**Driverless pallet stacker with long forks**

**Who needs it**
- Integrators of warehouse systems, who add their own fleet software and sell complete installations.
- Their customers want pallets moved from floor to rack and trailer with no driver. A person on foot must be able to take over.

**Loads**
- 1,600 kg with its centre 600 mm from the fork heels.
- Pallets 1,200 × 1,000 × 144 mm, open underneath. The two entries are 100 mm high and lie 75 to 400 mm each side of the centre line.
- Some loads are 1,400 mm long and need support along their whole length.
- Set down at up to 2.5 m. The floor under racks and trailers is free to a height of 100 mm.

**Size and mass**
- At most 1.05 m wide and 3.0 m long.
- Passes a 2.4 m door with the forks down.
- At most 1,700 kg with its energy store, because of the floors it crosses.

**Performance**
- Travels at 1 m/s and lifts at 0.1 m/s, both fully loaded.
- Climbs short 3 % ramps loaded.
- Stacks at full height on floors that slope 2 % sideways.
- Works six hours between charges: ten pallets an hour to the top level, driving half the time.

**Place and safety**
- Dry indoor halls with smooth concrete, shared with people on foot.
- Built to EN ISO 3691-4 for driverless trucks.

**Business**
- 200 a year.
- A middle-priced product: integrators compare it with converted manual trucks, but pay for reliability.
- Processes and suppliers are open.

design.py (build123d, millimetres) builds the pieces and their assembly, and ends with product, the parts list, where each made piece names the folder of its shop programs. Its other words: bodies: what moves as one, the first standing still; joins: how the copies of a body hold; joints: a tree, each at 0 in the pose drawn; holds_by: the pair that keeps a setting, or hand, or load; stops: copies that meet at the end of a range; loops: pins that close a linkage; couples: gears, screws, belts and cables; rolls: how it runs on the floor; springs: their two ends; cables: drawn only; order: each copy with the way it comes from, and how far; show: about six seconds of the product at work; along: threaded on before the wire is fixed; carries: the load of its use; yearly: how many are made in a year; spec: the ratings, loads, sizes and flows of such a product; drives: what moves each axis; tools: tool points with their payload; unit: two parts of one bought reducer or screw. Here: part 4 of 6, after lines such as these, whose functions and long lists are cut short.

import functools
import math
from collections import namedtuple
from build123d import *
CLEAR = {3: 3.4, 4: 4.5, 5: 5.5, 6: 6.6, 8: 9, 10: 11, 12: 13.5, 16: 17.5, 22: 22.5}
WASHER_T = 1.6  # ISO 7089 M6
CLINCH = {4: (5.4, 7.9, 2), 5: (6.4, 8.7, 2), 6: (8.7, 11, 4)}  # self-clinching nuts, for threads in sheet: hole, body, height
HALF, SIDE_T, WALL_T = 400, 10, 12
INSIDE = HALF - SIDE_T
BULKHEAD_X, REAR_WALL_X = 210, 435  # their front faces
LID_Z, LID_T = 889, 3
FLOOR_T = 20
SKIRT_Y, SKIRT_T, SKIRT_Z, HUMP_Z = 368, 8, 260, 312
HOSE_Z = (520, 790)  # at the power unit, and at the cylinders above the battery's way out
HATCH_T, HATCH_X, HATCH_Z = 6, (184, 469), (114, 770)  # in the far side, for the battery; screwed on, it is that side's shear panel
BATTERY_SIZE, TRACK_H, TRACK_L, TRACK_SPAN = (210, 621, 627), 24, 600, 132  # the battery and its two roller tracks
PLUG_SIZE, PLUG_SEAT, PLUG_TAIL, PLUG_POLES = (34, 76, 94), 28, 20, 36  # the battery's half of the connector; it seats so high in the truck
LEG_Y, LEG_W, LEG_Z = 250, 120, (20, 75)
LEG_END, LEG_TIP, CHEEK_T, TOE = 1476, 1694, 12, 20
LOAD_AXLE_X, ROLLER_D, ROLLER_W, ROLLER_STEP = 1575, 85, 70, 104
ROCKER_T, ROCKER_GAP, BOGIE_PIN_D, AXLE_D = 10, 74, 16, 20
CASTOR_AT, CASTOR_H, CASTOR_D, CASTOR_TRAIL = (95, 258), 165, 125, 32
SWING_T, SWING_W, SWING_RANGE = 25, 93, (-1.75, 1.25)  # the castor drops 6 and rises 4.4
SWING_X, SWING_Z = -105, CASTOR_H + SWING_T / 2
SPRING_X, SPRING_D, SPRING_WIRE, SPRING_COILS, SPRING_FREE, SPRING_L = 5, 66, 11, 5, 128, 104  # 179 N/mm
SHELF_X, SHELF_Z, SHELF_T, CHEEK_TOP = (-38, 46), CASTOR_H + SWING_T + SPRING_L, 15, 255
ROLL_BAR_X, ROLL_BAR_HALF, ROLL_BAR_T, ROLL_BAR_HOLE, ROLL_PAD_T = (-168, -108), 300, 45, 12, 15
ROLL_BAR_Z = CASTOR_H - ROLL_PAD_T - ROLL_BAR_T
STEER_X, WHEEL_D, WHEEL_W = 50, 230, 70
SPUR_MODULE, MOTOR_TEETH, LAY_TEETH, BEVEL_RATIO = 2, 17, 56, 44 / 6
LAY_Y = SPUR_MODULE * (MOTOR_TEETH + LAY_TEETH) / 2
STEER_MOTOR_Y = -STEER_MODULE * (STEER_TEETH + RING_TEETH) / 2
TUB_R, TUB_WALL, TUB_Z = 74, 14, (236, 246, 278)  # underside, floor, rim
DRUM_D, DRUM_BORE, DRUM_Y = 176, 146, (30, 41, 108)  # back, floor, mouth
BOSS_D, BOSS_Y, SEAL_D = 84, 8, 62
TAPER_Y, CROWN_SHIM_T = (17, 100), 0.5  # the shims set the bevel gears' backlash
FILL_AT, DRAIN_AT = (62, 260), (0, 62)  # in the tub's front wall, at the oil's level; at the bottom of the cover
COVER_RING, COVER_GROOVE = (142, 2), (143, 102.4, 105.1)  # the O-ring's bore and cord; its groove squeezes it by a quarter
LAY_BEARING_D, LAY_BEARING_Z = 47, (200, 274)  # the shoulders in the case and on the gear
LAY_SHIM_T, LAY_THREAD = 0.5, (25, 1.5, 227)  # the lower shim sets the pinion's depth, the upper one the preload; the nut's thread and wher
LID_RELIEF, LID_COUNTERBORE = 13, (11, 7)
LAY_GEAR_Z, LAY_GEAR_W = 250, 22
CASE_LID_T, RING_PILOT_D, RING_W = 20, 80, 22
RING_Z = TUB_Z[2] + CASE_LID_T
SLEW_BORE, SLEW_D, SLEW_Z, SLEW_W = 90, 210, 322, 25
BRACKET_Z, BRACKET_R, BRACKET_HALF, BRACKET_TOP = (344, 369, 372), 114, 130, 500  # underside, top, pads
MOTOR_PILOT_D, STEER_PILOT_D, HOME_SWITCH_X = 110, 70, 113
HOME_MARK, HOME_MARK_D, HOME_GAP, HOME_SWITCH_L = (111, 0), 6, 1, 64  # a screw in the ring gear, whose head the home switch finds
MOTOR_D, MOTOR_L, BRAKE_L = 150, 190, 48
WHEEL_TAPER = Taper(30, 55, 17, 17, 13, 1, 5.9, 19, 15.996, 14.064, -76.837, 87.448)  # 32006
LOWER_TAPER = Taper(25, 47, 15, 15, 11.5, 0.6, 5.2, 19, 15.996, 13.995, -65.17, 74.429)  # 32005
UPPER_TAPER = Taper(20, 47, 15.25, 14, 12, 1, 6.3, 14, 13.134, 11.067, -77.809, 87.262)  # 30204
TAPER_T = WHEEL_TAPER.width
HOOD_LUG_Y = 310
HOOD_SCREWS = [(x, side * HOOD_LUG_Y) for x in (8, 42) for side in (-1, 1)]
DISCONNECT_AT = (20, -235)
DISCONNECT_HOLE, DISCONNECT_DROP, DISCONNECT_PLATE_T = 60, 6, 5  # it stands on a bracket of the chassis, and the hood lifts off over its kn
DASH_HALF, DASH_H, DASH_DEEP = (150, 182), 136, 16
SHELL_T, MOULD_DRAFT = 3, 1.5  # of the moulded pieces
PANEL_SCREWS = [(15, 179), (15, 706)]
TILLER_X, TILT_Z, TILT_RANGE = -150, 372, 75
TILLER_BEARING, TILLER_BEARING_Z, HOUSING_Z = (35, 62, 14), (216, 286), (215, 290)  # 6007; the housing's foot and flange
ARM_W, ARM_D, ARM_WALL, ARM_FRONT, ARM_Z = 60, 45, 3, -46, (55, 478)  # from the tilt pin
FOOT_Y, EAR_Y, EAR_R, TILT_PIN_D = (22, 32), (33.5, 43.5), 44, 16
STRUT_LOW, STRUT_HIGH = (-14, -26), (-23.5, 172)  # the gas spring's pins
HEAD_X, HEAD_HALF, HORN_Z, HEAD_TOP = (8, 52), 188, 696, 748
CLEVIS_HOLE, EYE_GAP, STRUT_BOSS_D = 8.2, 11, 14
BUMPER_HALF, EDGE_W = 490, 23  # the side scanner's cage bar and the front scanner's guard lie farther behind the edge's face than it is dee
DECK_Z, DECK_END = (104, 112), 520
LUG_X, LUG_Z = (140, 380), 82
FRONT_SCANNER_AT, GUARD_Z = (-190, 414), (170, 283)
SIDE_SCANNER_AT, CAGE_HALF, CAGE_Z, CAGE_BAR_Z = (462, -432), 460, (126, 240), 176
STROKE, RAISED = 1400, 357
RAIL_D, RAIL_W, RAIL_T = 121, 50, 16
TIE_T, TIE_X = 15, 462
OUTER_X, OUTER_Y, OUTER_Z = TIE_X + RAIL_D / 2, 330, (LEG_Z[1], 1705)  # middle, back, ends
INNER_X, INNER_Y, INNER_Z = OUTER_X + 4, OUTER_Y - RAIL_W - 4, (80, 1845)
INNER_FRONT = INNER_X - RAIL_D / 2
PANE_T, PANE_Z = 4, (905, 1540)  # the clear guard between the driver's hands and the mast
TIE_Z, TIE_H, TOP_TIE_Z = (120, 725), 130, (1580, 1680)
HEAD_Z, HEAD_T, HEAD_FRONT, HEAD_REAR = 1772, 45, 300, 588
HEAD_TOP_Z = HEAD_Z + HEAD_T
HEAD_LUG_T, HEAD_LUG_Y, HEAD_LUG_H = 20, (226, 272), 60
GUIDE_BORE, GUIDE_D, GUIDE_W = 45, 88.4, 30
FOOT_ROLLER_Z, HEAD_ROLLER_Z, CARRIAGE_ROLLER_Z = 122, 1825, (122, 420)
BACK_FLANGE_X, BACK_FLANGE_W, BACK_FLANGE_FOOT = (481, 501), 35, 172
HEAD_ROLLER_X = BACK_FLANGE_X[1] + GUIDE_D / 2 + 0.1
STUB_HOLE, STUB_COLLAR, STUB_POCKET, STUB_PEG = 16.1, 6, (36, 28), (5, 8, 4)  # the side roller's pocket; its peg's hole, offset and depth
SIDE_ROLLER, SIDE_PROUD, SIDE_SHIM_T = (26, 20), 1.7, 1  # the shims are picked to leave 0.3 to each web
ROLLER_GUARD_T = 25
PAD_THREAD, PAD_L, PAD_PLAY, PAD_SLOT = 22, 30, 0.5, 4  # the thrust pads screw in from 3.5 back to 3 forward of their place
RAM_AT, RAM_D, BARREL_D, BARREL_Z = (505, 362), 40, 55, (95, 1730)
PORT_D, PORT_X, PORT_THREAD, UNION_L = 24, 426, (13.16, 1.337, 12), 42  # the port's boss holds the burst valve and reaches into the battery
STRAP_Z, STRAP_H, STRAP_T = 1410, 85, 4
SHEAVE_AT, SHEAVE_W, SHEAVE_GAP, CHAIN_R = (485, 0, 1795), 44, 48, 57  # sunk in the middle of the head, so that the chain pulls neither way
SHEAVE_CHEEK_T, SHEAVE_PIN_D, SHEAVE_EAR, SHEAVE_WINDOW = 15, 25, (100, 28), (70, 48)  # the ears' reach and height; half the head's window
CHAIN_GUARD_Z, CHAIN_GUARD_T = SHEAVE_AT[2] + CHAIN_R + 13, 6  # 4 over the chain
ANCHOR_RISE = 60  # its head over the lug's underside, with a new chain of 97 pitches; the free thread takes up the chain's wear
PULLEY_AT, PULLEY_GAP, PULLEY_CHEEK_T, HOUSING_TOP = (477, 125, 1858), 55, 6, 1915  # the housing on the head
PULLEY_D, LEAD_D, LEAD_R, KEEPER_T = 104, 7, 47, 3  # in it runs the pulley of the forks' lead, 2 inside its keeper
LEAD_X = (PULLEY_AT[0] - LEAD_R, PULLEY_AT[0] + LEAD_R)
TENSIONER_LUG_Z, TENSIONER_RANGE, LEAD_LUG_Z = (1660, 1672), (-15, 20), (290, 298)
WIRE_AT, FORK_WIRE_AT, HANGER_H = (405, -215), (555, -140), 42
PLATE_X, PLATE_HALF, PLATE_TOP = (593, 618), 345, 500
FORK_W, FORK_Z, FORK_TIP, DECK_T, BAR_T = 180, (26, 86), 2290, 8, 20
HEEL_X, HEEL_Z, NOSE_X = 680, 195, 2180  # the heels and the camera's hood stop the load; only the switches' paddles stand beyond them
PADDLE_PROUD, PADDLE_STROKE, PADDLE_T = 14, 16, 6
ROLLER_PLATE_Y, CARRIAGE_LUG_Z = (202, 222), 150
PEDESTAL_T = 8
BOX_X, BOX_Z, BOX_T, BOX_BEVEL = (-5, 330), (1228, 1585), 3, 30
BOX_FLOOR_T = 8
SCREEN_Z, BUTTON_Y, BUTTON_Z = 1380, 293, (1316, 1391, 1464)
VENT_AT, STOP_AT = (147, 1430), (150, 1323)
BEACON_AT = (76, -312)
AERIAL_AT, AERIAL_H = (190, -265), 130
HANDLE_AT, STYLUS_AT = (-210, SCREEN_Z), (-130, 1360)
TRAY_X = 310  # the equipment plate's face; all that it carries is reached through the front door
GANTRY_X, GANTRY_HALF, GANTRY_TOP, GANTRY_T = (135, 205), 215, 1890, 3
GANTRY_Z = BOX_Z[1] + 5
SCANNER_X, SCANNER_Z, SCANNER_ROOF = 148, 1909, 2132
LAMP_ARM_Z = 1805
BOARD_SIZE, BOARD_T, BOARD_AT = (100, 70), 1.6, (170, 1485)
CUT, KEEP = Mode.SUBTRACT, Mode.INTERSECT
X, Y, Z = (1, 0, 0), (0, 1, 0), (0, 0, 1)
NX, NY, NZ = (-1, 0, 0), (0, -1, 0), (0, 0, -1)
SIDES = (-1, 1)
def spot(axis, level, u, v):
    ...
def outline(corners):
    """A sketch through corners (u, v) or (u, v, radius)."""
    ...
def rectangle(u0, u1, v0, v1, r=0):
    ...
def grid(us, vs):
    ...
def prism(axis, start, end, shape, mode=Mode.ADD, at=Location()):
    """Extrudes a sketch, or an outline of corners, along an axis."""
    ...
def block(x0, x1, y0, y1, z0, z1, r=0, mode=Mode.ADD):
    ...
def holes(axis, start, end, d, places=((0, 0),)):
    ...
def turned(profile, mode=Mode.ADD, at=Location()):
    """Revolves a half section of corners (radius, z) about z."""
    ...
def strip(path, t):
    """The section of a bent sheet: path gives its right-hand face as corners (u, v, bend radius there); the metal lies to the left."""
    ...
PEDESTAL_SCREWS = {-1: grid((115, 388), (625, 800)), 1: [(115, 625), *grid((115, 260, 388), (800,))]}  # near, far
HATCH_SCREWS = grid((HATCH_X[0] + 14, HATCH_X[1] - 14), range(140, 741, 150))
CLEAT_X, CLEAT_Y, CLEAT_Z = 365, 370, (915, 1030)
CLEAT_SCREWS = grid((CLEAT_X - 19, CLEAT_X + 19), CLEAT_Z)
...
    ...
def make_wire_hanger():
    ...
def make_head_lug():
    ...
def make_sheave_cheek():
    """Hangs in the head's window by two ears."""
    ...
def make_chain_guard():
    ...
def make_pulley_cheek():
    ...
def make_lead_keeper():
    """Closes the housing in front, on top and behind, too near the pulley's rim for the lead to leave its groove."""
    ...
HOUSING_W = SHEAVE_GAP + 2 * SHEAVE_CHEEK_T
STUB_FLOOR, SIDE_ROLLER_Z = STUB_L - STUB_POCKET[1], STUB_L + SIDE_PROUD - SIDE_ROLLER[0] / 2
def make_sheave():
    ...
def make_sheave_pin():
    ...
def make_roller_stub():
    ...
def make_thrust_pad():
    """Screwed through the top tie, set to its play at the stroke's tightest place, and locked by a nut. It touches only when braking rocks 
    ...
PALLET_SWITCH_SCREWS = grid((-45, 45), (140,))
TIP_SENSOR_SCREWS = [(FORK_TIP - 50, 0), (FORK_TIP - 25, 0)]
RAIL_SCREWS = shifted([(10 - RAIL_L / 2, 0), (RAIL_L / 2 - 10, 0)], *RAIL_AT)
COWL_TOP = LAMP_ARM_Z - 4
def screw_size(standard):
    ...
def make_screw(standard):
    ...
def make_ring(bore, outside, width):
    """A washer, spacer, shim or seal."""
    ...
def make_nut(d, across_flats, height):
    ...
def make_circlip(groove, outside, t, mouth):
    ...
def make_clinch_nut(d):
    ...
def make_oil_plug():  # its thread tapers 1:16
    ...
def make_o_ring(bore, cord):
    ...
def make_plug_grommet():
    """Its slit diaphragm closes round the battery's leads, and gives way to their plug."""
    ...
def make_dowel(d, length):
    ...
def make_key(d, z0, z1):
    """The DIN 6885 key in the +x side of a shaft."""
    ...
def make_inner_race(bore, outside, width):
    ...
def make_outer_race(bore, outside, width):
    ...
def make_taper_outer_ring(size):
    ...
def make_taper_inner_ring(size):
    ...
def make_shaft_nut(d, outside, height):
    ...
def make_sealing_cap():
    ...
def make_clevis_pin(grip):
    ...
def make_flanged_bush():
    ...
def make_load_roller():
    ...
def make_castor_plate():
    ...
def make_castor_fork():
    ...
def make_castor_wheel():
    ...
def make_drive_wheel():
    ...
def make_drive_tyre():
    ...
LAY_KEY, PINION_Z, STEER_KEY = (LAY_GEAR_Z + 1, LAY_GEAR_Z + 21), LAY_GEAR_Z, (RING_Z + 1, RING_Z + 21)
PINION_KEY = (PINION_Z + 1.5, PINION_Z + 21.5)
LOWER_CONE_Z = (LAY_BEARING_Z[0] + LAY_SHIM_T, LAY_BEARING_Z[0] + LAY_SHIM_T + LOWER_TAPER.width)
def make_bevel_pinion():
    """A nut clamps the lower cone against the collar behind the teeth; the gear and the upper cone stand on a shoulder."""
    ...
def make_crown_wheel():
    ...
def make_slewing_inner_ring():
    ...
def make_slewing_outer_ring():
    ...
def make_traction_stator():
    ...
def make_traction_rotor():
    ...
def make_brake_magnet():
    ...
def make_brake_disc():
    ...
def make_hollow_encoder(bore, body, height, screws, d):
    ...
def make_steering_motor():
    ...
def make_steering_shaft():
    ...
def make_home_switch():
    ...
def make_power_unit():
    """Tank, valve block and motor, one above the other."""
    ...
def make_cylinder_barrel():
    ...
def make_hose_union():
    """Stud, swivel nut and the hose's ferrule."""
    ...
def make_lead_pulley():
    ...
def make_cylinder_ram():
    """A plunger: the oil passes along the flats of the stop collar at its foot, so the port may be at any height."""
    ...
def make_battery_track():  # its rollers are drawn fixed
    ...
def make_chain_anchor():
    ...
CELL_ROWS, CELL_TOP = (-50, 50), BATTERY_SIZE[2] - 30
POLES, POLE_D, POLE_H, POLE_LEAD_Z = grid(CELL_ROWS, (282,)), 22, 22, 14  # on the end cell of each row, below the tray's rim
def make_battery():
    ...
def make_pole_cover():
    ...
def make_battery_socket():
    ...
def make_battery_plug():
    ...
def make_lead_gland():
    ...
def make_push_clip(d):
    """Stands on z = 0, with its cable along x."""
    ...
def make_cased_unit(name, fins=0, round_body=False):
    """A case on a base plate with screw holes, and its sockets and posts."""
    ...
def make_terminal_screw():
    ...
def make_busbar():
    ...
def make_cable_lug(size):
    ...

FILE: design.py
def make_navigation_scanner():
    with BuildPart() as scanner:
        block(-60, 60, -57, 57, 0, 152, 14)
        turned([(0, 152), (36, 152), (36, 166), (48, 204), (48, 215, 3), (0, 215)])
        block(60, 72, -26, 26, 14, 50, 2)  # sockets
        with BuildPart(mode=CUT):  # the seam under its cap
            block(-61, 61, -58, 58, 114, 117)
            block(-58, 58, -55, 55, 114, 117, 12, CUT)
        for side in SIDES:
            prism("y", side * 55, side * 57, rectangle(-40, 40, 14, 102, 6), CUT)
        holes("z", 0, 12, 6, shifted(SCANNER_SCREWS, -SCANNER_X, 0))
    return scanner.part


def make_front_scanner():
    """Hangs head down from its screws."""
    with BuildPart() as scanner:
        block(-40, 40, -40, 40, -110, 0, 8)
        turned([(0, -160), (30, -160, 4), (36, -110), (0, -110)])
        holes("z", -10, 0, 5, shifted(FRONT_SCANNER_SCREWS, -FRONT_SCANNER_AT[0], -FRONT_SCANNER_AT[1]))
    return scanner.part


def make_side_scanner():
    with BuildPart() as scanner:
        block(-25, 25, -25, 25, 0, 46, 4)
        turned([(0, 46), (24, 46), (21, 92, 5), (0, 92)])
        holes("z", 0, 8, 4, shifted(SIDE_SCANNER_SCREWS, -SIDE_SCANNER_AT[0], -SIDE_SCANNER_AT[1]))
    return scanner.part


def make_contact_edge():
    with BuildPart() as edge:
        prism("z", DECK_Z[1] - 34, DECK_Z[1], strip(bumper_plan(EDGE_W), EDGE_W))
        level = [e for face in edge.faces().filter_by(Axis.Z) for e in face.edges()]
        rim = outline(bumper_plan(EDGE_W)).face().outer_wire()
        fillet([e for e in level if rim.distance_to(Vector((e @ 0.5).X, (e @ 0.5).Y, 0)) < 0.1 and e.center().X < DECK_END - 1], 14)
        prism("z", DECK_Z[0] - 6, DECK_Z[0], strip(bumper_plan(), 22))  # the lip of its rail
        holes("z", DECK_Z[0] - 6, DECK_Z[0], CLEAR[5], EDGE_SCREWS)
    return edge.part


SPOT_AT = on((-42, 0, 1868), (-0.94, 0, -0.34))


def make_spot_lamp():
    with BuildPart() as lamp:
        turned([(0, -52), (30, -52, 12), (43, -10), (43, 22), (0, 22)], at=SPOT_AT)
        for z in (-44, -35, -26):
            turned(rectangle(22, 45, z, z + 4), CUT, SPOT_AT)  # cooling fins
        turned(rectangle(41.5, 45, 8, 10), CUT, SPOT_AT)  # the bezel's seam
        block(-20, 0, -26, 26, LAMP_ARM_Z, LAMP_ARM_Z + 3, 3)
        block(-34, -18, -8, 8, LAMP_ARM_Z, LAMP_ARM_Z + 34, 2)
        holes("z", LAMP_ARM_Z, LAMP_ARM_Z + 3, CLEAR[4], SPOT_SCREWS)
    return lamp.part


def make_spot_lens():
    return turned_piece([(0, 22), (40, 22), (38, 32, 8), (0, 36)])


def make_obstacle_camera():
    top = COWL_TOP - SHELL_T
    with BuildPart() as camera:
        prism("y", -40, 40, [(-45, top), (-56, 1740, 4), (-14, 1655, 8), (22, 1670, 8), (22, 1752), (62, 1752, 4), (62, top)])
        holes("z", top - 12, top, 5, COWL_SCREWS)
    return camera.part


def make_tiller_switch():
    """Belly button with a butterfly on each side."""
    front = HEAD_X[0] + 5
    with BuildPart() as switch:
        prism("y", -42, 42, [(front - 16, HEAD_TOP - 34, 6), (front - 16, HEAD_TOP + 22, 20), (64, HEAD_TOP + 18, 12), (64, HEAD_TOP), (front, HEAD_TOP), (front, HEAD_TOP - 34)])
        for side in SIDES:
            prism("x", front - 18, front, [(side * 36, HEAD_TOP - 4), (side * 84, HEAD_TOP - 4, 18), (side * 84, HEAD_TOP - 68, 18), (side * 46, HEAD_TOP - 68, 16), (side * 36, HEAD_TOP - 28)])
        for y in (-26, 0, 26):
            prism("x", 60, 68, rectangle(y - 10, y + 10, HEAD_TOP + 1, HEAD_TOP + 11, 3))  # lift, horn and lower keys
        holes("z", HEAD_TOP, HEAD_TOP + 30, CLEAR[5], SWITCH_SCREWS)
        holes("z", HEAD_TOP + 6, HEAD_TOP + 30, 11, SWITCH_SCREWS)
        holes("z", HEAD_TOP, HEAD_TOP + 1, 10, [GRIP_GATE])  # clears the scar of the grip's gate
    return switch.part


PADDLE_FACE = HEEL_X - PLATE_X[1] + PADDLE_PROUD
SWITCH_DEEP, SWITCH_Z = PADDLE_FACE - PADDLE_T - PADDLE_STROKE, PALLET_SWITCH_SCREWS[0][1]


def make_pallet_switch():
    with BuildPart() as switch:
        block(0, SWITCH_DEEP, -68, 68, FORK_Z[1] + 26, HEEL_Z)
        prism("x", 4, PADDLE_STROKE + 8, rectangle(-30, 30, SWITCH_Z - 18, SWITCH_Z + 18), CUT)
        prism("x", 4, SWITCH_DEEP, rectangle(-25.1, 25.1, SWITCH_Z - 15.1, SWITCH_Z + 15.1), CUT)
        holes("x", 0, SWITCH_DEEP, CLEAR[6], PALLET_SWITCH_SCREWS)
        holes("x", 8, SWITCH_DEEP, 12, PALLET_SWITCH_SCREWS)
    return switch.part


def make_pallet_paddle():
    """The pallet pushes it in against the switch's own spring, until the heels take the load."""
    back = PADDLE_FACE - PADDLE_T
    with BuildPart() as paddle:
        prism("y", -68, 68, [(back, FORK_Z[1] + 4), (PADDLE_FACE, FORK_Z[1] + 4), (PADDLE_FACE, HEEL_Z, 5), (back, HEEL_Z)])
        prism("x", PADDLE_STROKE + 4, back, rectangle(-25, 25, SWITCH_Z - 15, SWITCH_Z + 15))
        prism("x", PADDLE_STROKE + 4, PADDLE_STROKE + 8, rectangle(-29, 29, SWITCH_Z - 17, SWITCH_Z + 17))
        holes("x", back, PADDLE_FACE, 12, PALLET_SWITCH_SCREWS)
    return paddle.part


def make_tip_sensor():
    with BuildPart() as sensor:
        block(FORK_TIP - 62, FORK_TIP - 8, -14, 14, -DECK_T - 11, -DECK_T, 2)
        holes("z", -20, 0, CLEAR[4], TIP_SENSOR_SCREWS)
    return sensor.part


# ---------------------------------------------------------------- places
UNIT, TILLER = Pos(STEER_X, 0, 0), Pos(TILLER_X, 0, 0)
AXLE, TILT = UNIT * ON_AXLE, Pos(TILLER_X, 0, TILT_Z)
ROTOR, LAYSHAFT = UNIT * Rot(0, 0, 90), UNIT * Pos(0, LAY_Y, 0) * Rot(0, 0, 180 / LAY_TEETH - 90)
STEER_MOTOR = UNIT * Pos(0, STEER_MOTOR_Y, 0)
STEER_SHAFT = STEER_MOTOR * Rot(0, 0, -90)
MAST, CARRIAGE = Pos(0, 0, RAISED), Pos(0, 0, 2 * RAISED)
MOTOR_TOP = BRACKET_Z[2] + MOTOR_L
BAY_Z = LEG_Z[1] + FLOOR_T
FLIP, HALF_TURN = Rot(180, 0, 0), Rot(0, 0, 180)


def pair(y0, y1):
    """Two places for a plate that lies from y0 to y1 on the far side, the near one first."""
    return [Pos(0, -y1, 0), Pos(0, y0, 0)]


def flipped(z0, z1):
    """Two places for a level plate drawn on the far side: the near one is turned over."""
    return [Pos(0, 0, z1) * FLIP, Pos(0, 0, z0)]


def seats(axis, level, places, way, frame=Location()):
    """Places on a face, with z along way."""
    return [frame * on(spot(axis, level, u, v), way) for u, v in places]


def outward(level, places, frame=Location(), way=1):
    """The same seats on the near and on the far side."""
    return [seat for side in SIDES for seat in seats("y", side * level, places, (0, side * way, 0), frame)]


def wall(x, unit, way):
    """The place of a cased unit on an upright wall."""
    return on((x, *unit[0]), way, (0, way[0], 0))


LEGS = [Pos(0, side * LEG_Y, 0) for side in SIDES]
BOGIES = [leg * Pos(LOAD_AXLE_X, 0, ROLLER_D / 2) for leg in LEGS]
LOAD_AXLES = [bogie * Pos(end * ROLLER_STEP / 2, 0, 0) for bogie in BOGIES for end in SIDES]
BOGIE_PINS = [bogie * on((0, side * LEG_W / 2, 0), (0, -side, 0), X) for side, bogie in zip(SIDES, BOGIES)]
CASTORS = [Pos(CASTOR_AT[0], side * CASTOR_AT[1], 0) for side in SIDES]
SWING_AXIS = on((SWING_X, -CASTOR_AT[1], SWING_Z), NY)
SWING_PINS = [on((SWING_X, side * (CASTOR_AT[1] - LEG_W / 2), SWING_Z), (0, side, 0), X) for side in SIDES]  # the bogies' pins
SWING_LINES = [Pos(0, side * CASTOR_AT[1], 0) for side in SIDES]
SWING_BUSHES = [seat for line in SWING_LINES for seat in outward(SWING_W / 2, [(SWING_X, SWING_Z)], line)]
SPRING_SEATS = [line * Pos(SPRING_X, 0, 0) for line in SWING_LINES]
CASTOR_AXLES = [castor * on((CASTOR_TRAIL, 0, CASTOR_D / 2), Y) for castor in CASTORS]
TAPERS = [AXLE * Pos(0, 0, TAPER_Y[0] + TAPER_T) * FLIP, AXLE * Pos(0, 0, TAPER_Y[1])]
LAY_TAPERS = [LAYSHAFT * Pos(0, 0, LOWER_CONE_Z[0]), LAYSHAFT * Pos(0, 0, LAY_BEARING_Z[1] + UPPER_TAPER.width) * FLIP]
LUGS = [on((x, side * HALF, LUG_Z), (0, side, 0), (-side, 0, 0)) for side in SIDES for x in LUG_X] + [front_lug(side) for side in SIDES]
NO_STEP_MARKS = [Pos(x, side * 427, DECK_Z[1]) for side in SIDES for x in (60, 320)]
STUBS = (outward(INNER_Y, [(OUTER_X, FOOT_ROLLER_Z)], MAST) + outward(OUTER_Y - RAIL_T, [(HEAD_ROLLER_X, HEAD_ROLLER_Z)], way=-1)
         + outward(ROLLER_PLATE_Y[1], grid((INNER_X,), CARRIAGE_ROLLER_Z), CARRIAGE))
SIDE_ROLLERS = [stub * on((0, 0, SIDE_ROLLER_Z), X) for stub in STUBS]
TRACKS = [Pos(x, 0, BAY_Z) for x in TRACK_X]
CLEATS = [on((CLEAT_X, HALF, z), NY) for z in CLEAT_Z]
RAMS = [Pos(RAM_AT[0], side * RAM_AT[1], BARREL_Z[0]) for side in SIDES]
SHEAVE_AXIS = MAST * on(SHEAVE_AT, Y)
PORTS = [on((PORT_X, side * RAM_AT[1], HOSE_Z[1]), NX) for side in SIDES]
STRAPS = [Pos(RAM_AT[0], side * RAM_AT[1], 0) * turn for side, turn in zip(SIDES, flipped(STRAP_Z, STRAP_Z + STRAP_H))]
TIE_ANCHOR = Pos(SHEAVE_AT[0] - CHAIN_R, 0, TOP_TIE_Z[0])
FORK_ANCHOR = CARRIAGE * Pos(SHEAVE_AT[0] + CHAIN_R, 0, CARRIAGE_LUG_Z)
FORKS = [CARRIAGE * leg for leg in LEGS]
PULLEY_AXIS, PULLEY_GRIP = MAST * on(PULLEY_AT, Y, X), PULLEY_GAP + 2 * PULLEY_CHEEK_T
TENSIONER = Pos(LEAD_X[0], PULLEY_AT[1], 0)
LEAD_GLANDS = [TENSIONER * Pos(0, 0, SLEEVE_Z[0]) * FLIP, CARRIAGE * Pos(LEAD_X[1], PULLEY_AT[1], LEAD_LUG_Z[1])]
LEAD_CLIPS = [on((TIE_X - TIE_T, *place), NX, way) for place, way in zip(TIE_CLIPS, (Y, Z))]
TIP_LEAD_CLIPS = [fork * on((x, FORK_W / 2 - BAR_T, z), NY, X) for fork in FORKS for x, z in FORK_CLIPS]
BATTERY, CONNECTOR = Pos(BATTERY_X, 0, BAY_Z + TRACK_H), Pos(*CONNECTOR_AT, LID_Z + LID_T)
STRUT_WAY = Vector(STRUT_LOW[0] - STRUT_HIGH[0], 0, STRUT_LOW[1] - STRUT_HIGH[1])
STRUT = TILT * on((STRUT_HIGH[0], 0, STRUT_HIGH[1]), STRUT_WAY, Vector(Y).cross(STRUT_WAY))
STRUT_BOSSES = outward(0, [STRUT_HIGH], TILT)
STRUT_PINS = [TILT * on((STRUT_LOW[0], -EYE_GAP / 2 - 5, STRUT_LOW[1]), Y, X), TILT * on((STRUT_HIGH[0], -ARM_W / 2, STRUT_HIGH[1]), Y, X)]
HUB_CAPS = outward(EAR_Y[1], [(0, 0)], TILT)
BUTTONS = [seats("x", BOX_X[0], grid((-BUTTON_Y, BUTTON_Y), (z,)), NX) for z in BUTTON_Z]
STOPS = outward(HALF + 3.5, [STOP_AT])
VENTS = [on((VENT_AT[0], side * (HALF + 2), VENT_AT[1]), (0, side, 0), X) for side in SIDES]
BEACON_SEAT, GLAND, AERIAL = (Pos(*place, BOX_Z[1]) for place in (BEACON_AT, CONDUIT_WAY, AERIAL_AT))
OIL_PLUGS = [UNIT * on((-TUB_R, *FILL_AT), NX), AXLE * Pos(*DRAIN_AT, DRUM_Y[2] + 8)]
DASH_SEATS = [DASH_FACE * Pos(*place, -DASH_DEEP) for place in DASH_CONTROLS.values()]
DISCONNECT = HOOD_FACE * Pos(*DISCONNECT_AT, -DISCONNECT_DROP)
HANDLE = on((BOX_X[0] - BOX_T, *HANDLE_AT), NX, NY)
PANEL_NUTS = [place * Pos(0, 0, -t - 6) for places, t in ((sum(BUTTONS, []), BOX_T), (STOPS, 3.5), ([BEACON_SEAT, GLAND, AERIAL, HANDLE], BOX_T), (DASH_SEATS, SHELL_T)) for place in places]
DIN = on((TRAY_X, *RAIL_AT), NX, NY)
BOARD = on((TRAY_X - 10, *BOARD_AT), NX, NY)
GROMMETS = {
    "Grommet": {"Gantry band": seats("z", GANTRY_TOP, [SCANNER_WAY], Z), "Gantry front": seats("x", GANTRY_X[0], [LAMP_WAY], NX),
                "Box floor": seats("z", BOX_Z[0], [TRUNK_WAY], NZ), "Near side plate": seats("y", -HALF, [SIDE_WAY], NY), "Carriage plate": seats("x", PLATE_X[0], [FORK_WAY], NX, CARRIAGE), "Skirt": SKIRT_WAYS},
    "Large grommet": {"Bulkhead": seats("x", BULKHEAD_X + WALL_T, BULKHEAD_WAYS, X), "Rear wall": seats("x", REAR_WALL_X, REAR_WAYS, NX), "Gantry foot": seats("z", GANTRY_Z, ROOF_WAYS, Z)},
    "Plug grommet": {"Connector plate": seats("z", LID_Z + LID_T, [PLUG_WAY], Z)},
}
WASHED = ("Hood screw", "Mast guard screw", "Hub cap screw")  # they bear on plastic
ON_SINK = ("Traction controller", "Steering controller")
UNIT_AT = {**{name: wall(BULKHEAD_X - SINK_T * (name in ON_SINK), unit, NX) for name, unit in ON_BULKHEAD.items()},
           **{name: wall(TRAY_X, unit, NX) for name, unit in ON_TRAY.items()}, **{name: wall(TIE_X - TIE_T, unit, NX) for name, unit in ON_TOP_TIE.items()},
           **{name: wall(PLATE_X[1], unit, X) for name, unit in ON_CARRIAGE.items()}, **{name: wall(PLATE_X[0], unit, NX) for name, unit in BEHIND_CARRIAGE.items()}}


def on_post(unit, post, under=None):
    """The place on a post above its busbar and lugs, or above those that lie under the terminal named."""
    names = list(TERMINALS)
    lugs = [TERMINALS[name][2] for name in names[:names.index(under) if under else None] if TERMINALS[name][:2] == (unit, post)]
    stack = sum(CABLE_LUGS[lug].thick for lug in lugs) + BUSBAR_T * any((unit, post) in ends for ends in BUSBARS)
    return UNIT_AT[unit] * Pos(*POWER_POSTS[unit][post], CASED[unit][3] + TERMINAL_COLLAR[1] + stack)


TERMINAL_AT = {name: on_post(unit, post, name) * on((0, 0, 0), Z, way) for name, (unit, post, _, way) in TERMINALS.items()}
TERMINAL_SCREWS = [on_post(unit, post) for unit in POWER_POSTS for post in POWER_POSTS[unit]]


def unit_seats(x, way, *units):
    return [seat for unit in units for seat in seats("x", x + 4 * way[0], unit_holes(unit), way)]


# Screws in metal go in with medium thread lock, which also seals those that reach into the gear case.
SCREWS = {
    "Castor screw": ("ISO4762 M10x30", [s for castor in CASTORS for s in seats("z", CASTOR_H - 10, CASTOR_SCREWS, NZ, castor)]),
    "Spring post screw": ("ISO4762 M12x50", [seat * Pos(0, 0, SHELF_Z + SHELF_T) for seat in SPRING_SEATS]),
    "Anti-roll bar screw": ("ISO4762 M10x80", [s for line in SWING_LINES for s in seats("z", ROLL_BAR_Z, ROLL_BAR_SCREWS, NZ, line)]),
    "Cover screw": ("ISO4762 M6x20", seats("z", DRUM_Y[2] + 8, COVER_SCREWS, Z, AXLE)),
    "Shaft end screw": ("ISO4762 M10x20", [AXLE * Pos(0, 0, TAPER_Y[1] + TAPER_T + 4)]),
    "Wheel screw": ("ISO4762 M10x25", seats("z", -20, WHEEL_SCREWS, NZ, AXLE)),
    "Case screw": ("ISO4762 M6x25", seats("z", RING_Z - LID_COUNTERBORE[1], CASE_SCREWS, Z, UNIT)),
    "Home mark screw": ("ISO4762 M6x12", seats("z", RING_Z + RING_W, [HOME_MARK], Z, UNIT)),
    "Inner ring screw": ("ISO4762 M8x55", seats("z", SLEW_Z + 15, INNER_RING_SCREWS, Z, UNIT)),
    "Outer ring screw": ("ISO4762 M8x40", seats("z", BRACKET_Z[2], OUTER_RING_SCREWS, Z, UNIT)),
    "Bracket screw": ("ISO10642 M12x30", seats("x", BULKHEAD_X + WALL_T - 0.16, BRACKET_SCREWS, X)),
    "Motor screw": ("ISO4762 M8x25", seats("z", BRACKET_Z[2] + 12, MOTOR_SCREWS + shifted(STEER_MOTOR_SCREWS, 0, STEER_MOTOR_Y), Z, UNIT)),
    "Pinion screw": ("ISO4762 M8x16", [STEER_SHAFT * Pos(0, 0, RING_Z - 3) * FLIP]),
    "Brake screw": ("ISO4762 M6x60", seats("z", MOTOR_TOP + BRAKE_L, BRAKE_SCREWS, Z, UNIT)),
    "Encoder screw": ("ISO4762 M4x10", seats("z", MOTOR_TOP + BRAKE_L + 3, ENCODER_SCREWS, Z, UNIT)),
    "Power unit screw": ("ISO4762 M10x20", seats("x", BULKHEAD_X - 10, PUMP_SCREWS, NX)),
    "Controller screw": ("ISO4762 M6x20", unit_seats(BULKHEAD_X - SINK_T, NX, *[ON_BULKHEAD[n] for n in ON_SINK])),
    "Contactor screw": ("ISO4762 M5x12", unit_seats(BULKHEAD_X, NX, *[u for n, u in ON_BULKHEAD.items() if n not in ON_SINK])),
    "Mast guard screw": ("ISO7380 M6x12", seats("x", TIE_X - PANE_T - WASHER_T, PANE_SCREWS, NX)),
    "Mast screw": ("ISO10642 M12x25", [s for z in TIE_Z for s in seats("x", REAR_WALL_X + 0.16, shifted(MAST_SCREWS, 0, z), NX)]),
    "Strap screw": ("ISO4762 M8x16", outward(OUTER_Y + STRAP_T, shifted(STRAP_SCREWS, RAM_AT[0], STRAP_Z))),
    "Sheave block screw": ("ISO7380 M6x40", seats("z", HEAD_TOP_Z + SHEAVE_EAR[1], SHEAVE_BLOCK_SCREWS, Z, MAST)),
    "Cylinder foot screw": ("ISO4762 M12x40", [ram * Pos(0, 0, -20) * FLIP for ram in RAMS]),
    "Ram screw": ("ISO4762 M12x65", [MAST * ram * Pos(0, 0, HEAD_TOP_Z - BARREL_Z[0]) for ram in RAMS]),
    "Mast head screw": ("ISO4762 M12x35", seats("x", INNER_FRONT - HEAD_LUG_T, grid((-HEAD_SCREW_Y, HEAD_SCREW_Y), HEAD_SCREW_Z), NX, MAST)),
    "Roller guard screw": ("ISO7380 M8x30", outward(OUTER_Y, ROLLER_GUARD_SCREWS)),
    "Wire encoder screw": ("ISO4762 M6x12", unit_seats(TIE_X - TIE_T, NX, *ON_TOP_TIE.values())),
    "Carriage unit screw": ("ISO4762 M6x20", [CARRIAGE * s for s in unit_seats(PLATE_X[1], X, *ON_CARRIAGE.values()) + unit_seats(PLATE_X[0], NX, *BEHIND_CARRIAGE.values())] + [s for fork in FORKS for s in seats("x", PLATE_X[1] + 8, PALLET_SWITCH_SCREWS, X, fork)]),
    "Tip sensor screw": ("ISO4762 M4x16", [s for fork in FORKS for s in seats("z", FORK_Z[1] - DECK_T - 11, TIP_SENSOR_SCREWS, NZ, fork)]),
    "Pedestal screw": ("ISO4762 M8x18", [s for side in SIDES for s in seats("y", side * INSIDE, PEDESTAL_SCREWS[side], (0, -side, 0))]),

    "Cleat screw": ("ISO4762 M5x50", seats("y", CLEAT_Y - 12, CLEAT_SCREWS, NY)),
    "Hatch screw": ("ISO4762 M10x16", seats("y", HALF + HATCH_T, HATCH_SCREWS, Y)),
    "Track screw": ("ISO4762 M6x12", [s for track in TRACKS for s in seats("z", 2, TRACK_SCREWS, Z, track)]),
    "Battery stop screw": ("ISO4762 M8x18", seats("z", BAY_Z + 5, [(x, side * y) for x, y in BATTERY_STOP_SCREWS for side in SIDES], Z)),
    "Lid screw": ("ISO7380 M6x12", seats("z", LID_Z + LID_T, LID_SCREWS, Z)),
    "Connector plate screw": ("ISO7380 M6x12", seats("z", LID_Z + LID_T, CONNECTOR_PLATE_SCREWS, Z)),
    "Battery plug screw": ("ISO4762 M6x14", seats("z", LID_Z + LID_T + 6, shifted(CONNECTOR_SCREWS, *CONNECTOR_AT), Z)),
    "Hood screw": ("ISO7380 M6x16", seats("z", WASHER_T, HOOD_SCREWS, Z, HOOD_FACE)),
    "Panel screw": ("ISO7380 M6x40", outward(HALF, PANEL_SCREWS)),
    "Housing screw": ("ISO4762 M6x20", seats("z", HOUSING_Z[1], HOUSING_SCREWS, NZ, TILLER)),
    "Angle sensor screw": ("ISO4762 M3x8", seats("z", HOUSING_Z[0] - 3, ANGLE_SENSOR_SCREWS, NZ, TILLER)),
    "Hub cap screw": ("ISO4762 M6x12", [cap * Pos(0, 0, SHELL_T + WASHER_T) for cap in HUB_CAPS]),
    "Yoke screw": ("ISO7380 M5x16", outward(ARM_W / 2, [(ARM_X, YOKE_SCREW_Z)], TILT)),
    "Grip screw": ("ISO4762 M5x12", seats("z", HORN_Z + SHELL_T, HORN_SCREWS, Z, TILT)),
    "Switch screw": ("TAPPING 4.8x19", seats("z", HEAD_TOP + 6, SWITCH_SCREWS, Z, TILT)),
    "Bumper screw": ("ISO4762 M8x16", [lug * Pos(0, 0, 8) for lug in LUGS]),
    "Edge screw": ("ISO4762 M5x12", seats("z", DECK_Z[0] - 6, EDGE_SCREWS, NZ)),
    "Guard screw": ("ISO4762 M6x16", seats("z", DECK_Z[0], GUARD_SCREWS, NZ)),
    "Front scanner screw": ("ISO7380 M5x12", seats("z", GUARD_Z[1] + 7, FRONT_SCANNER_SCREWS, Z)),
    "Side scanner screw": ("ISO7380 M4x8", seats("z", CAGE_Z[0], SIDE_SCANNER_SCREWS, NZ)),
    "Cage bar screw": ("ISO7380 M4x10", seats("y", -HALF - 6, CAGE_BAR_SCREWS, NY)),
    "Cage screw": ("ISO7380 M6x12", seats("y", -HALF - 3, CAGE_SCREWS, NY)),
    "Box screw": ("ISO4762 M8x16", seats("z", BOX_Z[0] - PEDESTAL_T, BOX_SCREWS, NZ)),
    "Screen screw": ("ISO4762 M4x12", seats("x", BOX_X[0] + 4, SCREEN_SCREWS, X)),
    "Front door screw": ("ISO7380 M5x10", seats("x", BOX_X[0] - BOX_T, FRONT_DOOR_SCREWS, NX)),
    "Side door screw": ("ISO7380 M5x8", outward(HALF + 2, SIDE_DOOR_SCREWS)),
    "Fan screw": ("ISO7380 M4x12", [s for vent in VENTS for s in seats("z", 6, VENT_SCREWS, Z, vent)]),
    "Back screw": ("ISO7380 M5x8", seats("x", BOX_X[1] + 2, BACK_SCREWS, X)),
    "Equipment plate screw": ("ISO4762 M6x16", seats("z", BOX_Z[0], TRAY_SCREWS, NZ)),
    "Equipment screw": ("ISO4762 M4x10", unit_seats(TRAY_X, NX, *ON_TRAY.values()) + seats("x", TRAY_X - 1, RAIL_SCREWS, NX)),
    "Board screw": ("ISO4762 M3x8", seats("z", BOARD_T, BOARD_HOLES, Z, BOARD)),
    "Gantry screw": ("ISO4762 M6x14", seats("z", GANTRY_Z, GANTRY_SCREWS, Z)),
    "Levelling screw": ("ISO4762 M6x30", seats("z", SCANNER_Z, LEVELLING_SCREWS, Z)),
    "Scanner screw": ("ISO4762 M6x12", seats("z", SCANNER_Z - 4, SCANNER_SCREWS, NZ)),
    "Lamp arm screw": ("ISO4762 M6x12", seats("x", GANTRY_X[0] - 4, LAMP_ARM_SCREWS, NX)),
    "Cowl screw": ("ISO7380 M5x16", seats("z", LAMP_ARM_Z, COWL_SCREWS, Z)),
    "Spot lamp screw": ("ISO7380 M4x8", seats("z", LAMP_ARM_Z + 3, SPOT_SCREWS, Z)),
}


# Clinch nuts: for each screw, the sheet that holds its nut and how far under the head the nut sits
CLINCHED = {
    "Battery plug screw": [("Connector plate-1", 6 + LID_T)] * 2,
    "Guard screw": [("Scanner post-1", DECK_Z[1] - DECK_Z[0] + 4)] * 2,
    "Cage bar screw": [("Scanner cage-1", 6)] * 2,
    "Front door screw": [("Box shell-1", 2 * BOX_T)] * 4,
    "Side door screw": [("Box shell-1", 2 + BOX_T)] * 8,
    "Back screw": [("Box shell-1", 2 + BOX_T)] * 6,
    "Fan screw": [("Side door-1", 8)] * 4 + [("Side door-2", 8)] * 4,
    "Equipment plate screw": [("Equipment plate-1", BOX_FLOOR_T + BOX_T)] * 2,
    "Equipment screw": [("Equipment plate-1", 4 + BOX_T)] * 8 + [("Equipment plate-1", 1 + BOX_T)] * 2,
    "Gantry screw": [("Box roof-1", GANTRY_Z - BOX_Z[1] + BOX_T)] * 4,
    "Levelling screw": [("Gantry band-1", SCANNER_Z - GANTRY_TOP + GANTRY_T)] * 4,
    "Lamp arm screw": [("Gantry front-1", 4 + GANTRY_T)] * 2,
}
CLINCH_NUTS = {d: [(sheet, seat * Pos(0, 0, -depth) * FLIP) for name, nuts in CLINCHED.items() if screw_size(SCREWS[name][0])[0] == d
                   for (sheet, depth), seat in zip(nuts, SCREWS[name][1])] for d in CLINCH}


def each(places, piece):
    return [place * piece for place in places]


def screws(name):
    standard, places = SCREWS[name]
    return each(places, make_screw(standard))


def cased(name, **look):
    return UNIT_AT[name] * make_cased_unit(name, **look)


def lug_places(lug):
    return [TERMINAL_AT[name] for name, terminal in TERMINALS.items() if terminal[2] == lug]


def cable_lugs(lug):
    return each(lug_places(lug), make_cable_lug(CABLE_LUGS[lug]))


def clinch_nuts(d):
    return [place * make_clinch_nut(d) for _, place in CLINCH_NUTS[d]]


if __name__ == "__main__":
    assembly = Compound(children=[
        # Chassis
        Pos(BULKHEAD_X, 0, 0) * make_bulkhead(),  # Bulkhead-1
        Pos(REAR_WALL_X, 0, 0) * make_rear_wall(),  # Rear wall-1
        Pos(0, -HALF, 0) * make_near_side_plate(),  # Near side plate-1
        Pos(0, INSIDE, 0) * make_far_side_plate(),  # Far side plate-1
        Pos(0, 0, LEG_Z[1]) * make_bay_floor(),  # Bay floor-1
        make_skirt(),  # Skirt-1
        Pos(TILLER_X, 0, HUMP_Z - WALL_T) * make_console(),  # Console-1
        *each([line * p for line in SWING_LINES for p in pair(LEG_W / 2 - CHEEK_T, LEG_W / 2)], make_swing_cheek()),  # Swing cheek
        *each([line * Pos(0, 0, SHELF_Z) for line in SWING_LINES], make_castor_shelf()),  # Castor shelf
        DISCONNECT * make_disconnect_bracket(),  # Disconnect bracket-1
        make_wire_lug(),  # Wire lug-1
        *each([Pos(0, side * HOOD_LUG_Y, 0) for side in SIDES], make_hood_lug()),  # Hood lug
        *each(LEGS, make_leg()),  # Leg
        *each([leg * p for leg in LEGS for p in pair(LEG_W / 2 - CHEEK_T, LEG_W / 2)], make_leg_cheek()),  # Leg cheek
        *each([leg * Pos(LEG_TIP - 2, 0, LEG_Z[1] - 2) for leg in LEGS], make_leg_toe()),  # Leg toe
        # Running gear
        *each([bogie * p for bogie in BOGIES for p in pair(ROCKER_GAP / 2, ROCKER_GAP / 2 + ROCKER_T)], make_rocker()),  # Rocker
        *each([axle * on((0, -ROCKER_GAP / 2 - ROCKER_T, 0), Y) for axle in LOAD_AXLES], make_roller_axle()),  # Roller axle
        *each([axle * on((0, -ROCKER_GAP / 2, 0), Y) for axle in LOAD_AXLES], make_load_roller()),  # Load roller
        *each(BOGIE_PINS + SWING_PINS, make_bogie_pin()),  # Bogie pin
        *each([pin * Pos(0, 0, LEG_W + 0.65) for pin in BOGIE_PINS + SWING_PINS], make_circlip(12, 23, 1.3, 10.1)),  # Bogie pin clip
        *each([line * Pos(0, 0, CASTOR_H) for line in SWING_LINES], make_swing_arm()),  # Swing arm
        *each(SWING_BUSHES, make_flanged_bush()),  # Swing arm bush
        Pos(0, 0, ROLL_BAR_Z) * make_anti_roll_bar(),  # Anti-roll bar-1
        *each([line * Pos(0, 0, CASTOR_H - ROLL_PAD_T) for line in SWING_LINES], make_anti_roll_packer()),  # Anti-roll packer
        *screws("Anti-roll bar screw"),  # Anti-roll bar screw
        *each([seat * Pos(0, 0, SHELF_Z - SPRING_L) for seat in SPRING_SEATS], make_castor_spring()),  # Castor spring
        *each(SPRING_SEATS, make_spring_post()),  # Spring post
        *screws("Spring post screw"),  # Spring post screw
        *each(CASTORS, make_castor_plate()),  # Castor plate
        *each(CASTORS, make_castor_fork()),  # Castor fork
        *each(CASTOR_AXLES, make_castor_wheel()),  # Castor wheel
        *screws("Castor screw"),  # Castor screw
        # Drive unit
        UNIT * make_gear_case(),  # Gear case-1
        AXLE * make_case_cover(),  # Case cover-1
        AXLE * Pos(0, 0, sum(COVER_GROOVE[1:]) / 2) * make_o_ring(*COVER_RING),  # Cover O-ring-1
        *each(OIL_PLUGS, make_oil_plug()),  # Oil plug
        AXLE * make_wheel_shaft(),  # Wheel shaft-1
        AXLE * Pos(0, 0, BOSS_Y + 1) * make_ring(45, SEAL_D, 7),  # Wheel shaft seal-1
        *each(TAPERS, make_taper_inner_ring(WHEEL_TAPER)),  # Wheel bearing cone
        *each(TAPERS, make_taper_outer_ring(WHEEL_TAPER)),  # Wheel bearing cup
        AXLE * make_key(30, *CROWN_KEY),  # Crown wheel key-1
        AXLE * make_crown_wheel(),  # Crown wheel-1
        *each([AXLE * Pos(0, 0, z) for z in (TAPER_Y[0] + TAPER_T, TAPER_Y[1] - CROWN_SHIM_T)], make_ring(30.1, 42, CROWN_SHIM_T)),  # Crown wheel shim
        AXLE * Pos(0, 0, TAPER_Y[1] + TAPER_T) * make_ring(10.5, 40, 4),  # Shaft end washer-1
        AXLE * Pos(0, 0, 131) * make_sealing_cap(),  # Sealing cap-1
        AXLE * make_drive_wheel(),  # Drive wheel-1
        AXLE * make_drive_tyre(),  # Drive tyre-1
        LAYSHAFT * make_bevel_pinion(),  # Bevel pinion shaft-1
        LAY_TAPERS[0] * make_taper_inner_ring(LOWER_TAPER),  # Lower layshaft cone-1
        LAY_TAPERS[0] * make_taper_outer_ring(LOWER_TAPER),  # Lower layshaft cup-1
        LAY_TAPERS[1] * make_taper_inner_ring(UPPER_TAPER),  # Upper layshaft cone-1
        LAY_TAPERS[1] * make_taper_outer_ring(UPPER_TAPER),  # Upper layshaft cup-1
        *each([taper * Pos(0, 0, -LAY_SHIM_T) for taper in LAY_TAPERS], make_ring(37, LAY_BEARING_D - 0.1, LAY_SHIM_T)),  # Layshaft shim
        LAYSHAFT * Pos(0, 0, LOWER_CONE_Z[1]) * make_shaft_nut(LAY_THREAD[0], 38, 9),  # Layshaft nut-1
        LAYSHAFT * make_key(20, *LAY_KEY),  # Layshaft key-1
        LAYSHAFT * Pos(0, 0, LAY_GEAR_Z) * make_layshaft_gear(),  # Layshaft gear-1
        *each(seats("z", TUB_Z[2] - 10, CASE_DOWELS, Z, UNIT), make_dowel(6, 20)),  # Case dowel
        UNIT * Pos(0, 0, TUB_Z[2]) * make_case_lid(),  # Case lid-1
        UNIT * Pos(0, 0, RING_Z) * make_ring_gear(),  # Ring gear-1
        UNIT * Pos(0, 0, RING_Z + 22) * make_ring(50, 72, 8),  # Motor nose seal-1
        UNIT * Pos(0, 0, SLEW_Z) * make_slewing_inner_ring(),  # Slewing bearing inner ring-1
        UNIT * Pos(0, 0, SLEW_Z) * make_slewing_outer_ring(),  # Slewing bearing outer ring-1
        UNIT * make_drive_bracket(),  # Drive bracket-1
        UNIT * Pos(HOME_SWITCH_X, 0, 0) * make_home_switch(),  # Steering home switch-1
        UNIT * Pos(HOME_SWITCH_X, 0, BRACKET_Z[1]) * Rot(0, 0, 90) * make_nut(12, 17, 4),  # Switch nut-1
        UNIT * Pos(0, 0, BRACKET_Z[2]) * make_traction_stator(),  # Traction motor stator-1
        ROTOR * make_traction_rotor(),  # Traction motor rotor-1
        ROTOR * make_key(14, *PINION_KEY),  # Motor key-1
        ROTOR * Pos(0, 0, PINION_Z) * make_motor_pinion(),  # Motor pinion-1
        ROTOR * Pos(0, 0, PINION_Z - 1.05) * make_circlip(13.4, 17.6, 1, 3.3),  # Pinion circlip-1
        UNIT * Pos(0, 0, MOTOR_TOP) * make_brake_magnet(),  # Brake magnet-1
        UNIT * Pos(0, 0, MOTOR_TOP) * make_brake_disc(),  # Brake disc-1
        UNIT * Pos(0, 0, MOTOR_TOP + BRAKE_L) * make_hollow_encoder(20.2, 58, 30, ENCODER_SCREWS, 4),  # Traction encoder-1
        STEER_MOTOR * Pos(0, 0, BRACKET_Z[2]) * make_steering_motor(),  # Steering motor-1
        STEER_SHAFT * make_steering_shaft(),  # Steering motor shaft-1
        STEER_SHAFT * make_key(22, *STEER_KEY),  # Steering key-1
        STEER_SHAFT * Pos(0, 0, RING_Z) * make_steering_pinion(),  # Steering pinion-1
        STEER_SHAFT * Pos(0, 0, RING_Z - 3) * make_ring(8.4, 30, 3),  # Pinion washer-1
        *screws("Pinion screw"),  # Pinion screw
        *screws("Cover screw"),  # Cover screw
        *screws("Shaft end screw"),  # Shaft end screw
        *screws("Wheel screw"),  # Wheel screw
        *screws("Case screw"),  # Case screw
        *screws("Home mark screw"),  # Home mark screw
        *screws("Inner ring screw"),  # Inner ring screw
        *screws("Outer ring screw"),  # Outer ring screw
        *screws("Bracket screw"),  # Bracket screw
        *screws("Motor screw"),  # Motor screw
        *screws("Brake screw"),  # Brake screw
        *screws("Encoder screw"),  # Encoder screw
        # Power
        make_power_unit(),  # Hydraulic power unit-1
        Pos(BULKHEAD_X - SINK_T, 0, 0) * make_heat_sink_plate(),  # Heat sink plate-1
        cased("Traction controller"),  # Traction controller-1
        cased("Steering controller"),  # Steering controller-1
        cased("Fuse holder"),  # Fuse holder-1
        cased("Main contactor"),  # Main contactor-1
        cased("Safety contactor"),  # Safety contactor-1
        cased("Pump contactor"),  # Pump contactor-1
        cased("Horn", round_body=True),  # Horn-1
        cased("Distribution box"),  # Distribution box-1
        *each([on_post(*end) * Pos(0, 0, -BUSBAR_T) for _, end in BUSBARS], make_busbar()),  # Busbar
        *cable_lugs("Cable lug 25"),  # Cable lug 25
        *cable_lugs("Cable lug 50"),  # Cable lug 50
        *cable_lugs("Angled cable lug 50"),  # Angled cable lug 50
        *cable_lugs("Cable lug 6"),  # Cable lug 6
        *each(TERMINAL_SCREWS, make_terminal_screw()),  # Terminal screw
        *each(TRACKS, make_battery_track()),  # Battery track
        BATTERY * make_battery(),  # Battery-1
        *each([BATTERY * Pos(*pole, CELL_TOP) for pole in POLES], make_pole_cover()),  # Pole cover
        Pos(0, HALF, 0) * make_battery_hatch(),  # Battery hatch-1
        *each([Pos(2 * BATTERY_X, 0, BAY_Z) * HALF_TURN, Pos(0, 0, BAY_Z)], make_battery_stop()),  # Battery stop
        make_battery_lid(),  # Battery lid-1
        Pos(0, 0, LID_Z) * make_connector_plate(),  # Connector plate-1
        CONNECTOR * make_battery_socket(),  # Battery socket-1
        CONNECTOR * Pos(0, 0, PLUG_SEAT) * make_battery_plug(),  # Battery plug-1
        *each(GROMMETS["Plug grommet"]["Connector plate"], make_plug_grommet()),  # Plug grommet
        *screws("Connector plate screw"),  # Connector plate screw
        *screws("Power unit screw"),  # Power unit screw
        *screws("Controller screw"),  # Controller screw
        *screws("Contactor screw"),  # Contactor screw
        *screws("Battery stop screw"),  # Battery stop screw
        *screws("Track screw"),  # Track screw
        *screws("Hatch screw"),  # Hatch screw
        *screws("Lid screw"),  # Lid screw
        *screws("Battery plug screw"),  # Battery plug screw
        # Outer mast
        Pos(OUTER_X, -OUTER_Y, 0) * make_near_outer_rail(),  # Near outer rail-1
        Pos(OUTER_X, OUTER_Y, 0) * HALF_TURN * make_far_outer_rail(),  # Far outer rail-1
        *each(pair(OUTER_Y - RAIL_T, OUTER_Y), make_head_roller_plate()),  # Head roller plate
        *each(pair(OUTER_Y - RAIL_T - ROLLER_GUARD_T, OUTER_Y - RAIL_T), make_roller_guard()),  # Roller guard
        *each(seats("x", TIE_X, THRUST_PADS, X), make_thrust_pad()),  # Thrust pad
        *each(seats("x", TIE_X - TIE_T, THRUST_PADS, NX), make_nut(PAD_THREAD, 32, 11)),  # Thrust pad nut
        Pos(TIE_X, 0, 0) * make_mast_guard(),  # Mast guard-1
        *each([Pos(TIE_X - TIE_T, 0, z) for z in TIE_Z], make_mast_tie()),  # Mast tie
        Pos(TIE_X - TIE_T, 0, 0) * make_top_tie(),  # Top tie-1
        Pos(TIE_X - TIE_T, 0, TOP_TIE_Z[0]) * HALF_TURN * make_chain_lug(),  # Chain lug-1
        Pos(TIE_X - TIE_T, PULLEY_AT[1], 0) * HALF_TURN * make_tensioner_lug(),  # Tensioner lug-1
        TENSIONER * make_tensioner_sleeve(),  # Tensioner sleeve-1
        TENSIONER * Pos(0, 0, SLEEVE_SEAT) * make_tensioner_spring(),  # Tensioner spring-1
        TENSIONER * Pos(0, 0, SLEEVE_GROOVE) * make_circlip(15.2, 21, 1, 3.5),  # Tensioner circlip-1
        *each(LEAD_GLANDS, make_lead_gland()),  # Lead gland
        *each(LEAD_CLIPS, make_push_clip(LEAD_D)),  # Lead clip
        *each(flipped(BARREL_Z[0] - 20, BARREL_Z[0]), make_cylinder_foot()),  # Cylinder foot
        *each(STRAPS, make_cylinder_strap()),  # Cylinder strap
        *screws("Strap screw"),  # Strap screw
        *each(PORTS, make_hose_union()),  # Hose union
        *each(RAMS, make_cylinder_barrel()),  # Lift cylinder barrel
        *each([MAST * ram for ram in RAMS], make_cylinder_ram()),  # Lift cylinder ram
        cased("Height encoder"),  # Height encoder-1
        cased("Mast junction box"),  # Mast junction box-1
        *each([anchor * Pos(0, 0, ANCHOR_RISE) for anchor in (TIE_ANCHOR, FORK_ANCHOR)], make_chain_anchor()),  # Chain anchor
        *each([anchor * Pos(0, 0, z) for anchor in (TIE_ANCHOR, FORK_ANCHOR) for z in (20, -14.8)], make_nut(16, 24, 14.8)),  # Anchor nut
        *screws("Mast screw"),  # Mast screw
        *screws("Mast guard screw"),  # Mast guard screw
        *screws("Cylinder foot screw"),  # Cylinder foot screw
        *screws("Ram screw"),  # Ram screw
        *screws("Roller guard screw"),  # Roller guard screw
        *screws("Wire encoder screw"),  # Wire encoder screw
        # Inner mast
        MAST * Pos(INNER_X, -INNER_Y, 0) * make_near_inner_rail(),  # Near inner rail-1
        MAST * Pos(INNER_X, INNER_Y, 0) * HALF_TURN * make_far_inner_rail(),  # Far inner rail-1

        *each([MAST * p for p in pair(INNER_Y, INNER_Y + BACK_FLANGE_W)], make_back_flange()),  # Back flange
        MAST * Pos(INNER_FRONT, 0, 0) * make_inner_tie(),  # Inner tie-1
        MAST * Pos(0, 0, HEAD_Z) * make_mast_head(),  # Mast head-1
        *each([MAST * Pos(INNER_FRONT - HEAD_LUG_T, 0, 0) * HALF_TURN, MAST * Pos(INNER_FRONT, 0, 0)], make_head_lug()),  # Head lug
        *screws("Mast head screw"),  # Mast head screw
        *each([MAST * p for p in pair(SHEAVE_GAP / 2, HOUSING_W / 2)], make_sheave_cheek()),  # Sheave cheek
        MAST * Pos(*SHEAVE_AT[:2], CHAIN_GUARD_Z) * make_chain_guard(),  # Chain guard-1
        *screws("Sheave block screw"),  # Sheave block screw
        MAST * Pos(0, WIRE_AT[1], 0) * make_wire_hanger(),  # Wire hanger-1
        *each([MAST * Pos(0, PULLEY_AT[1], 0) * p for p in pair(PULLEY_GAP / 2, PULLEY_GRIP / 2)], make_pulley_cheek()),  # Pulley cheek
        MAST * Pos(*PULLEY_AT[:2], 0) * make_lead_keeper(),  # Lead keeper-1
        PULLEY_AXIS * make_lead_pulley(),  # Lead pulley-1
        PULLEY_AXIS * Pos(0, 0, -PULLEY_GRIP / 2) * make_clevis_pin(PULLEY_GRIP),  # Pulley pin-1
        PULLEY_AXIS * Pos(0, 0, PULLEY_GRIP / 2 + 0.33) * make_circlip(6, 12, 0.7, 5.3),  # Pulley pin clip-1
        SHEAVE_AXIS * Pos(0, 0, -SHEAVE_W / 2) * make_sheave(),  # Sheave-1
        SHEAVE_AXIS * Pos(0, 0, -HOUSING_W / 2) * make_sheave_pin(),  # Sheave pin-1
        *each([SHEAVE_AXIS * Pos(0, 0, z) for z in (-SHEAVE_W / 2, SHEAVE_W / 2 - 18)], make_inner_race(25, 52, 18)),  # Sheave bearing inner ring
        *each([SHEAVE_AXIS * Pos(0, 0, z) for z in (-SHEAVE_W / 2, SHEAVE_W / 2 - 18)], make_outer_race(25, 52, 18)),  # Sheave bearing outer ring
        *each([SHEAVE_AXIS * Pos(0, 0, z) for z in (-SHEAVE_W / 2 - 1.5, SHEAVE_W / 2)], make_ring(25.1, 33, 1.5)),  # Sheave shim
        SHEAVE_AXIS * Pos(0, 0, HOUSING_W / 2 + 0.65) * make_circlip(23.9, 30, 1.2, 4),  # Sheave circlip-1
        *each(STUBS, make_roller_stub()),  # Roller stub
        *each([stub * Pos(0, 0, STUB_COLLAR) for stub in STUBS], make_inner_race(GUIDE_BORE, GUIDE_D, GUIDE_W)),  # Guide roller inner ring
        *each([stub * Pos(0, 0, STUB_COLLAR) for stub in STUBS], make_outer_race(GUIDE_BORE, GUIDE_D, GUIDE_W)),  # Guide roller
        *each([stub * Pos(0, 0, STUB_FLOOR) for stub in STUBS], make_ring(25, 35, SIDE_SHIM_T)),  # Side roller shim
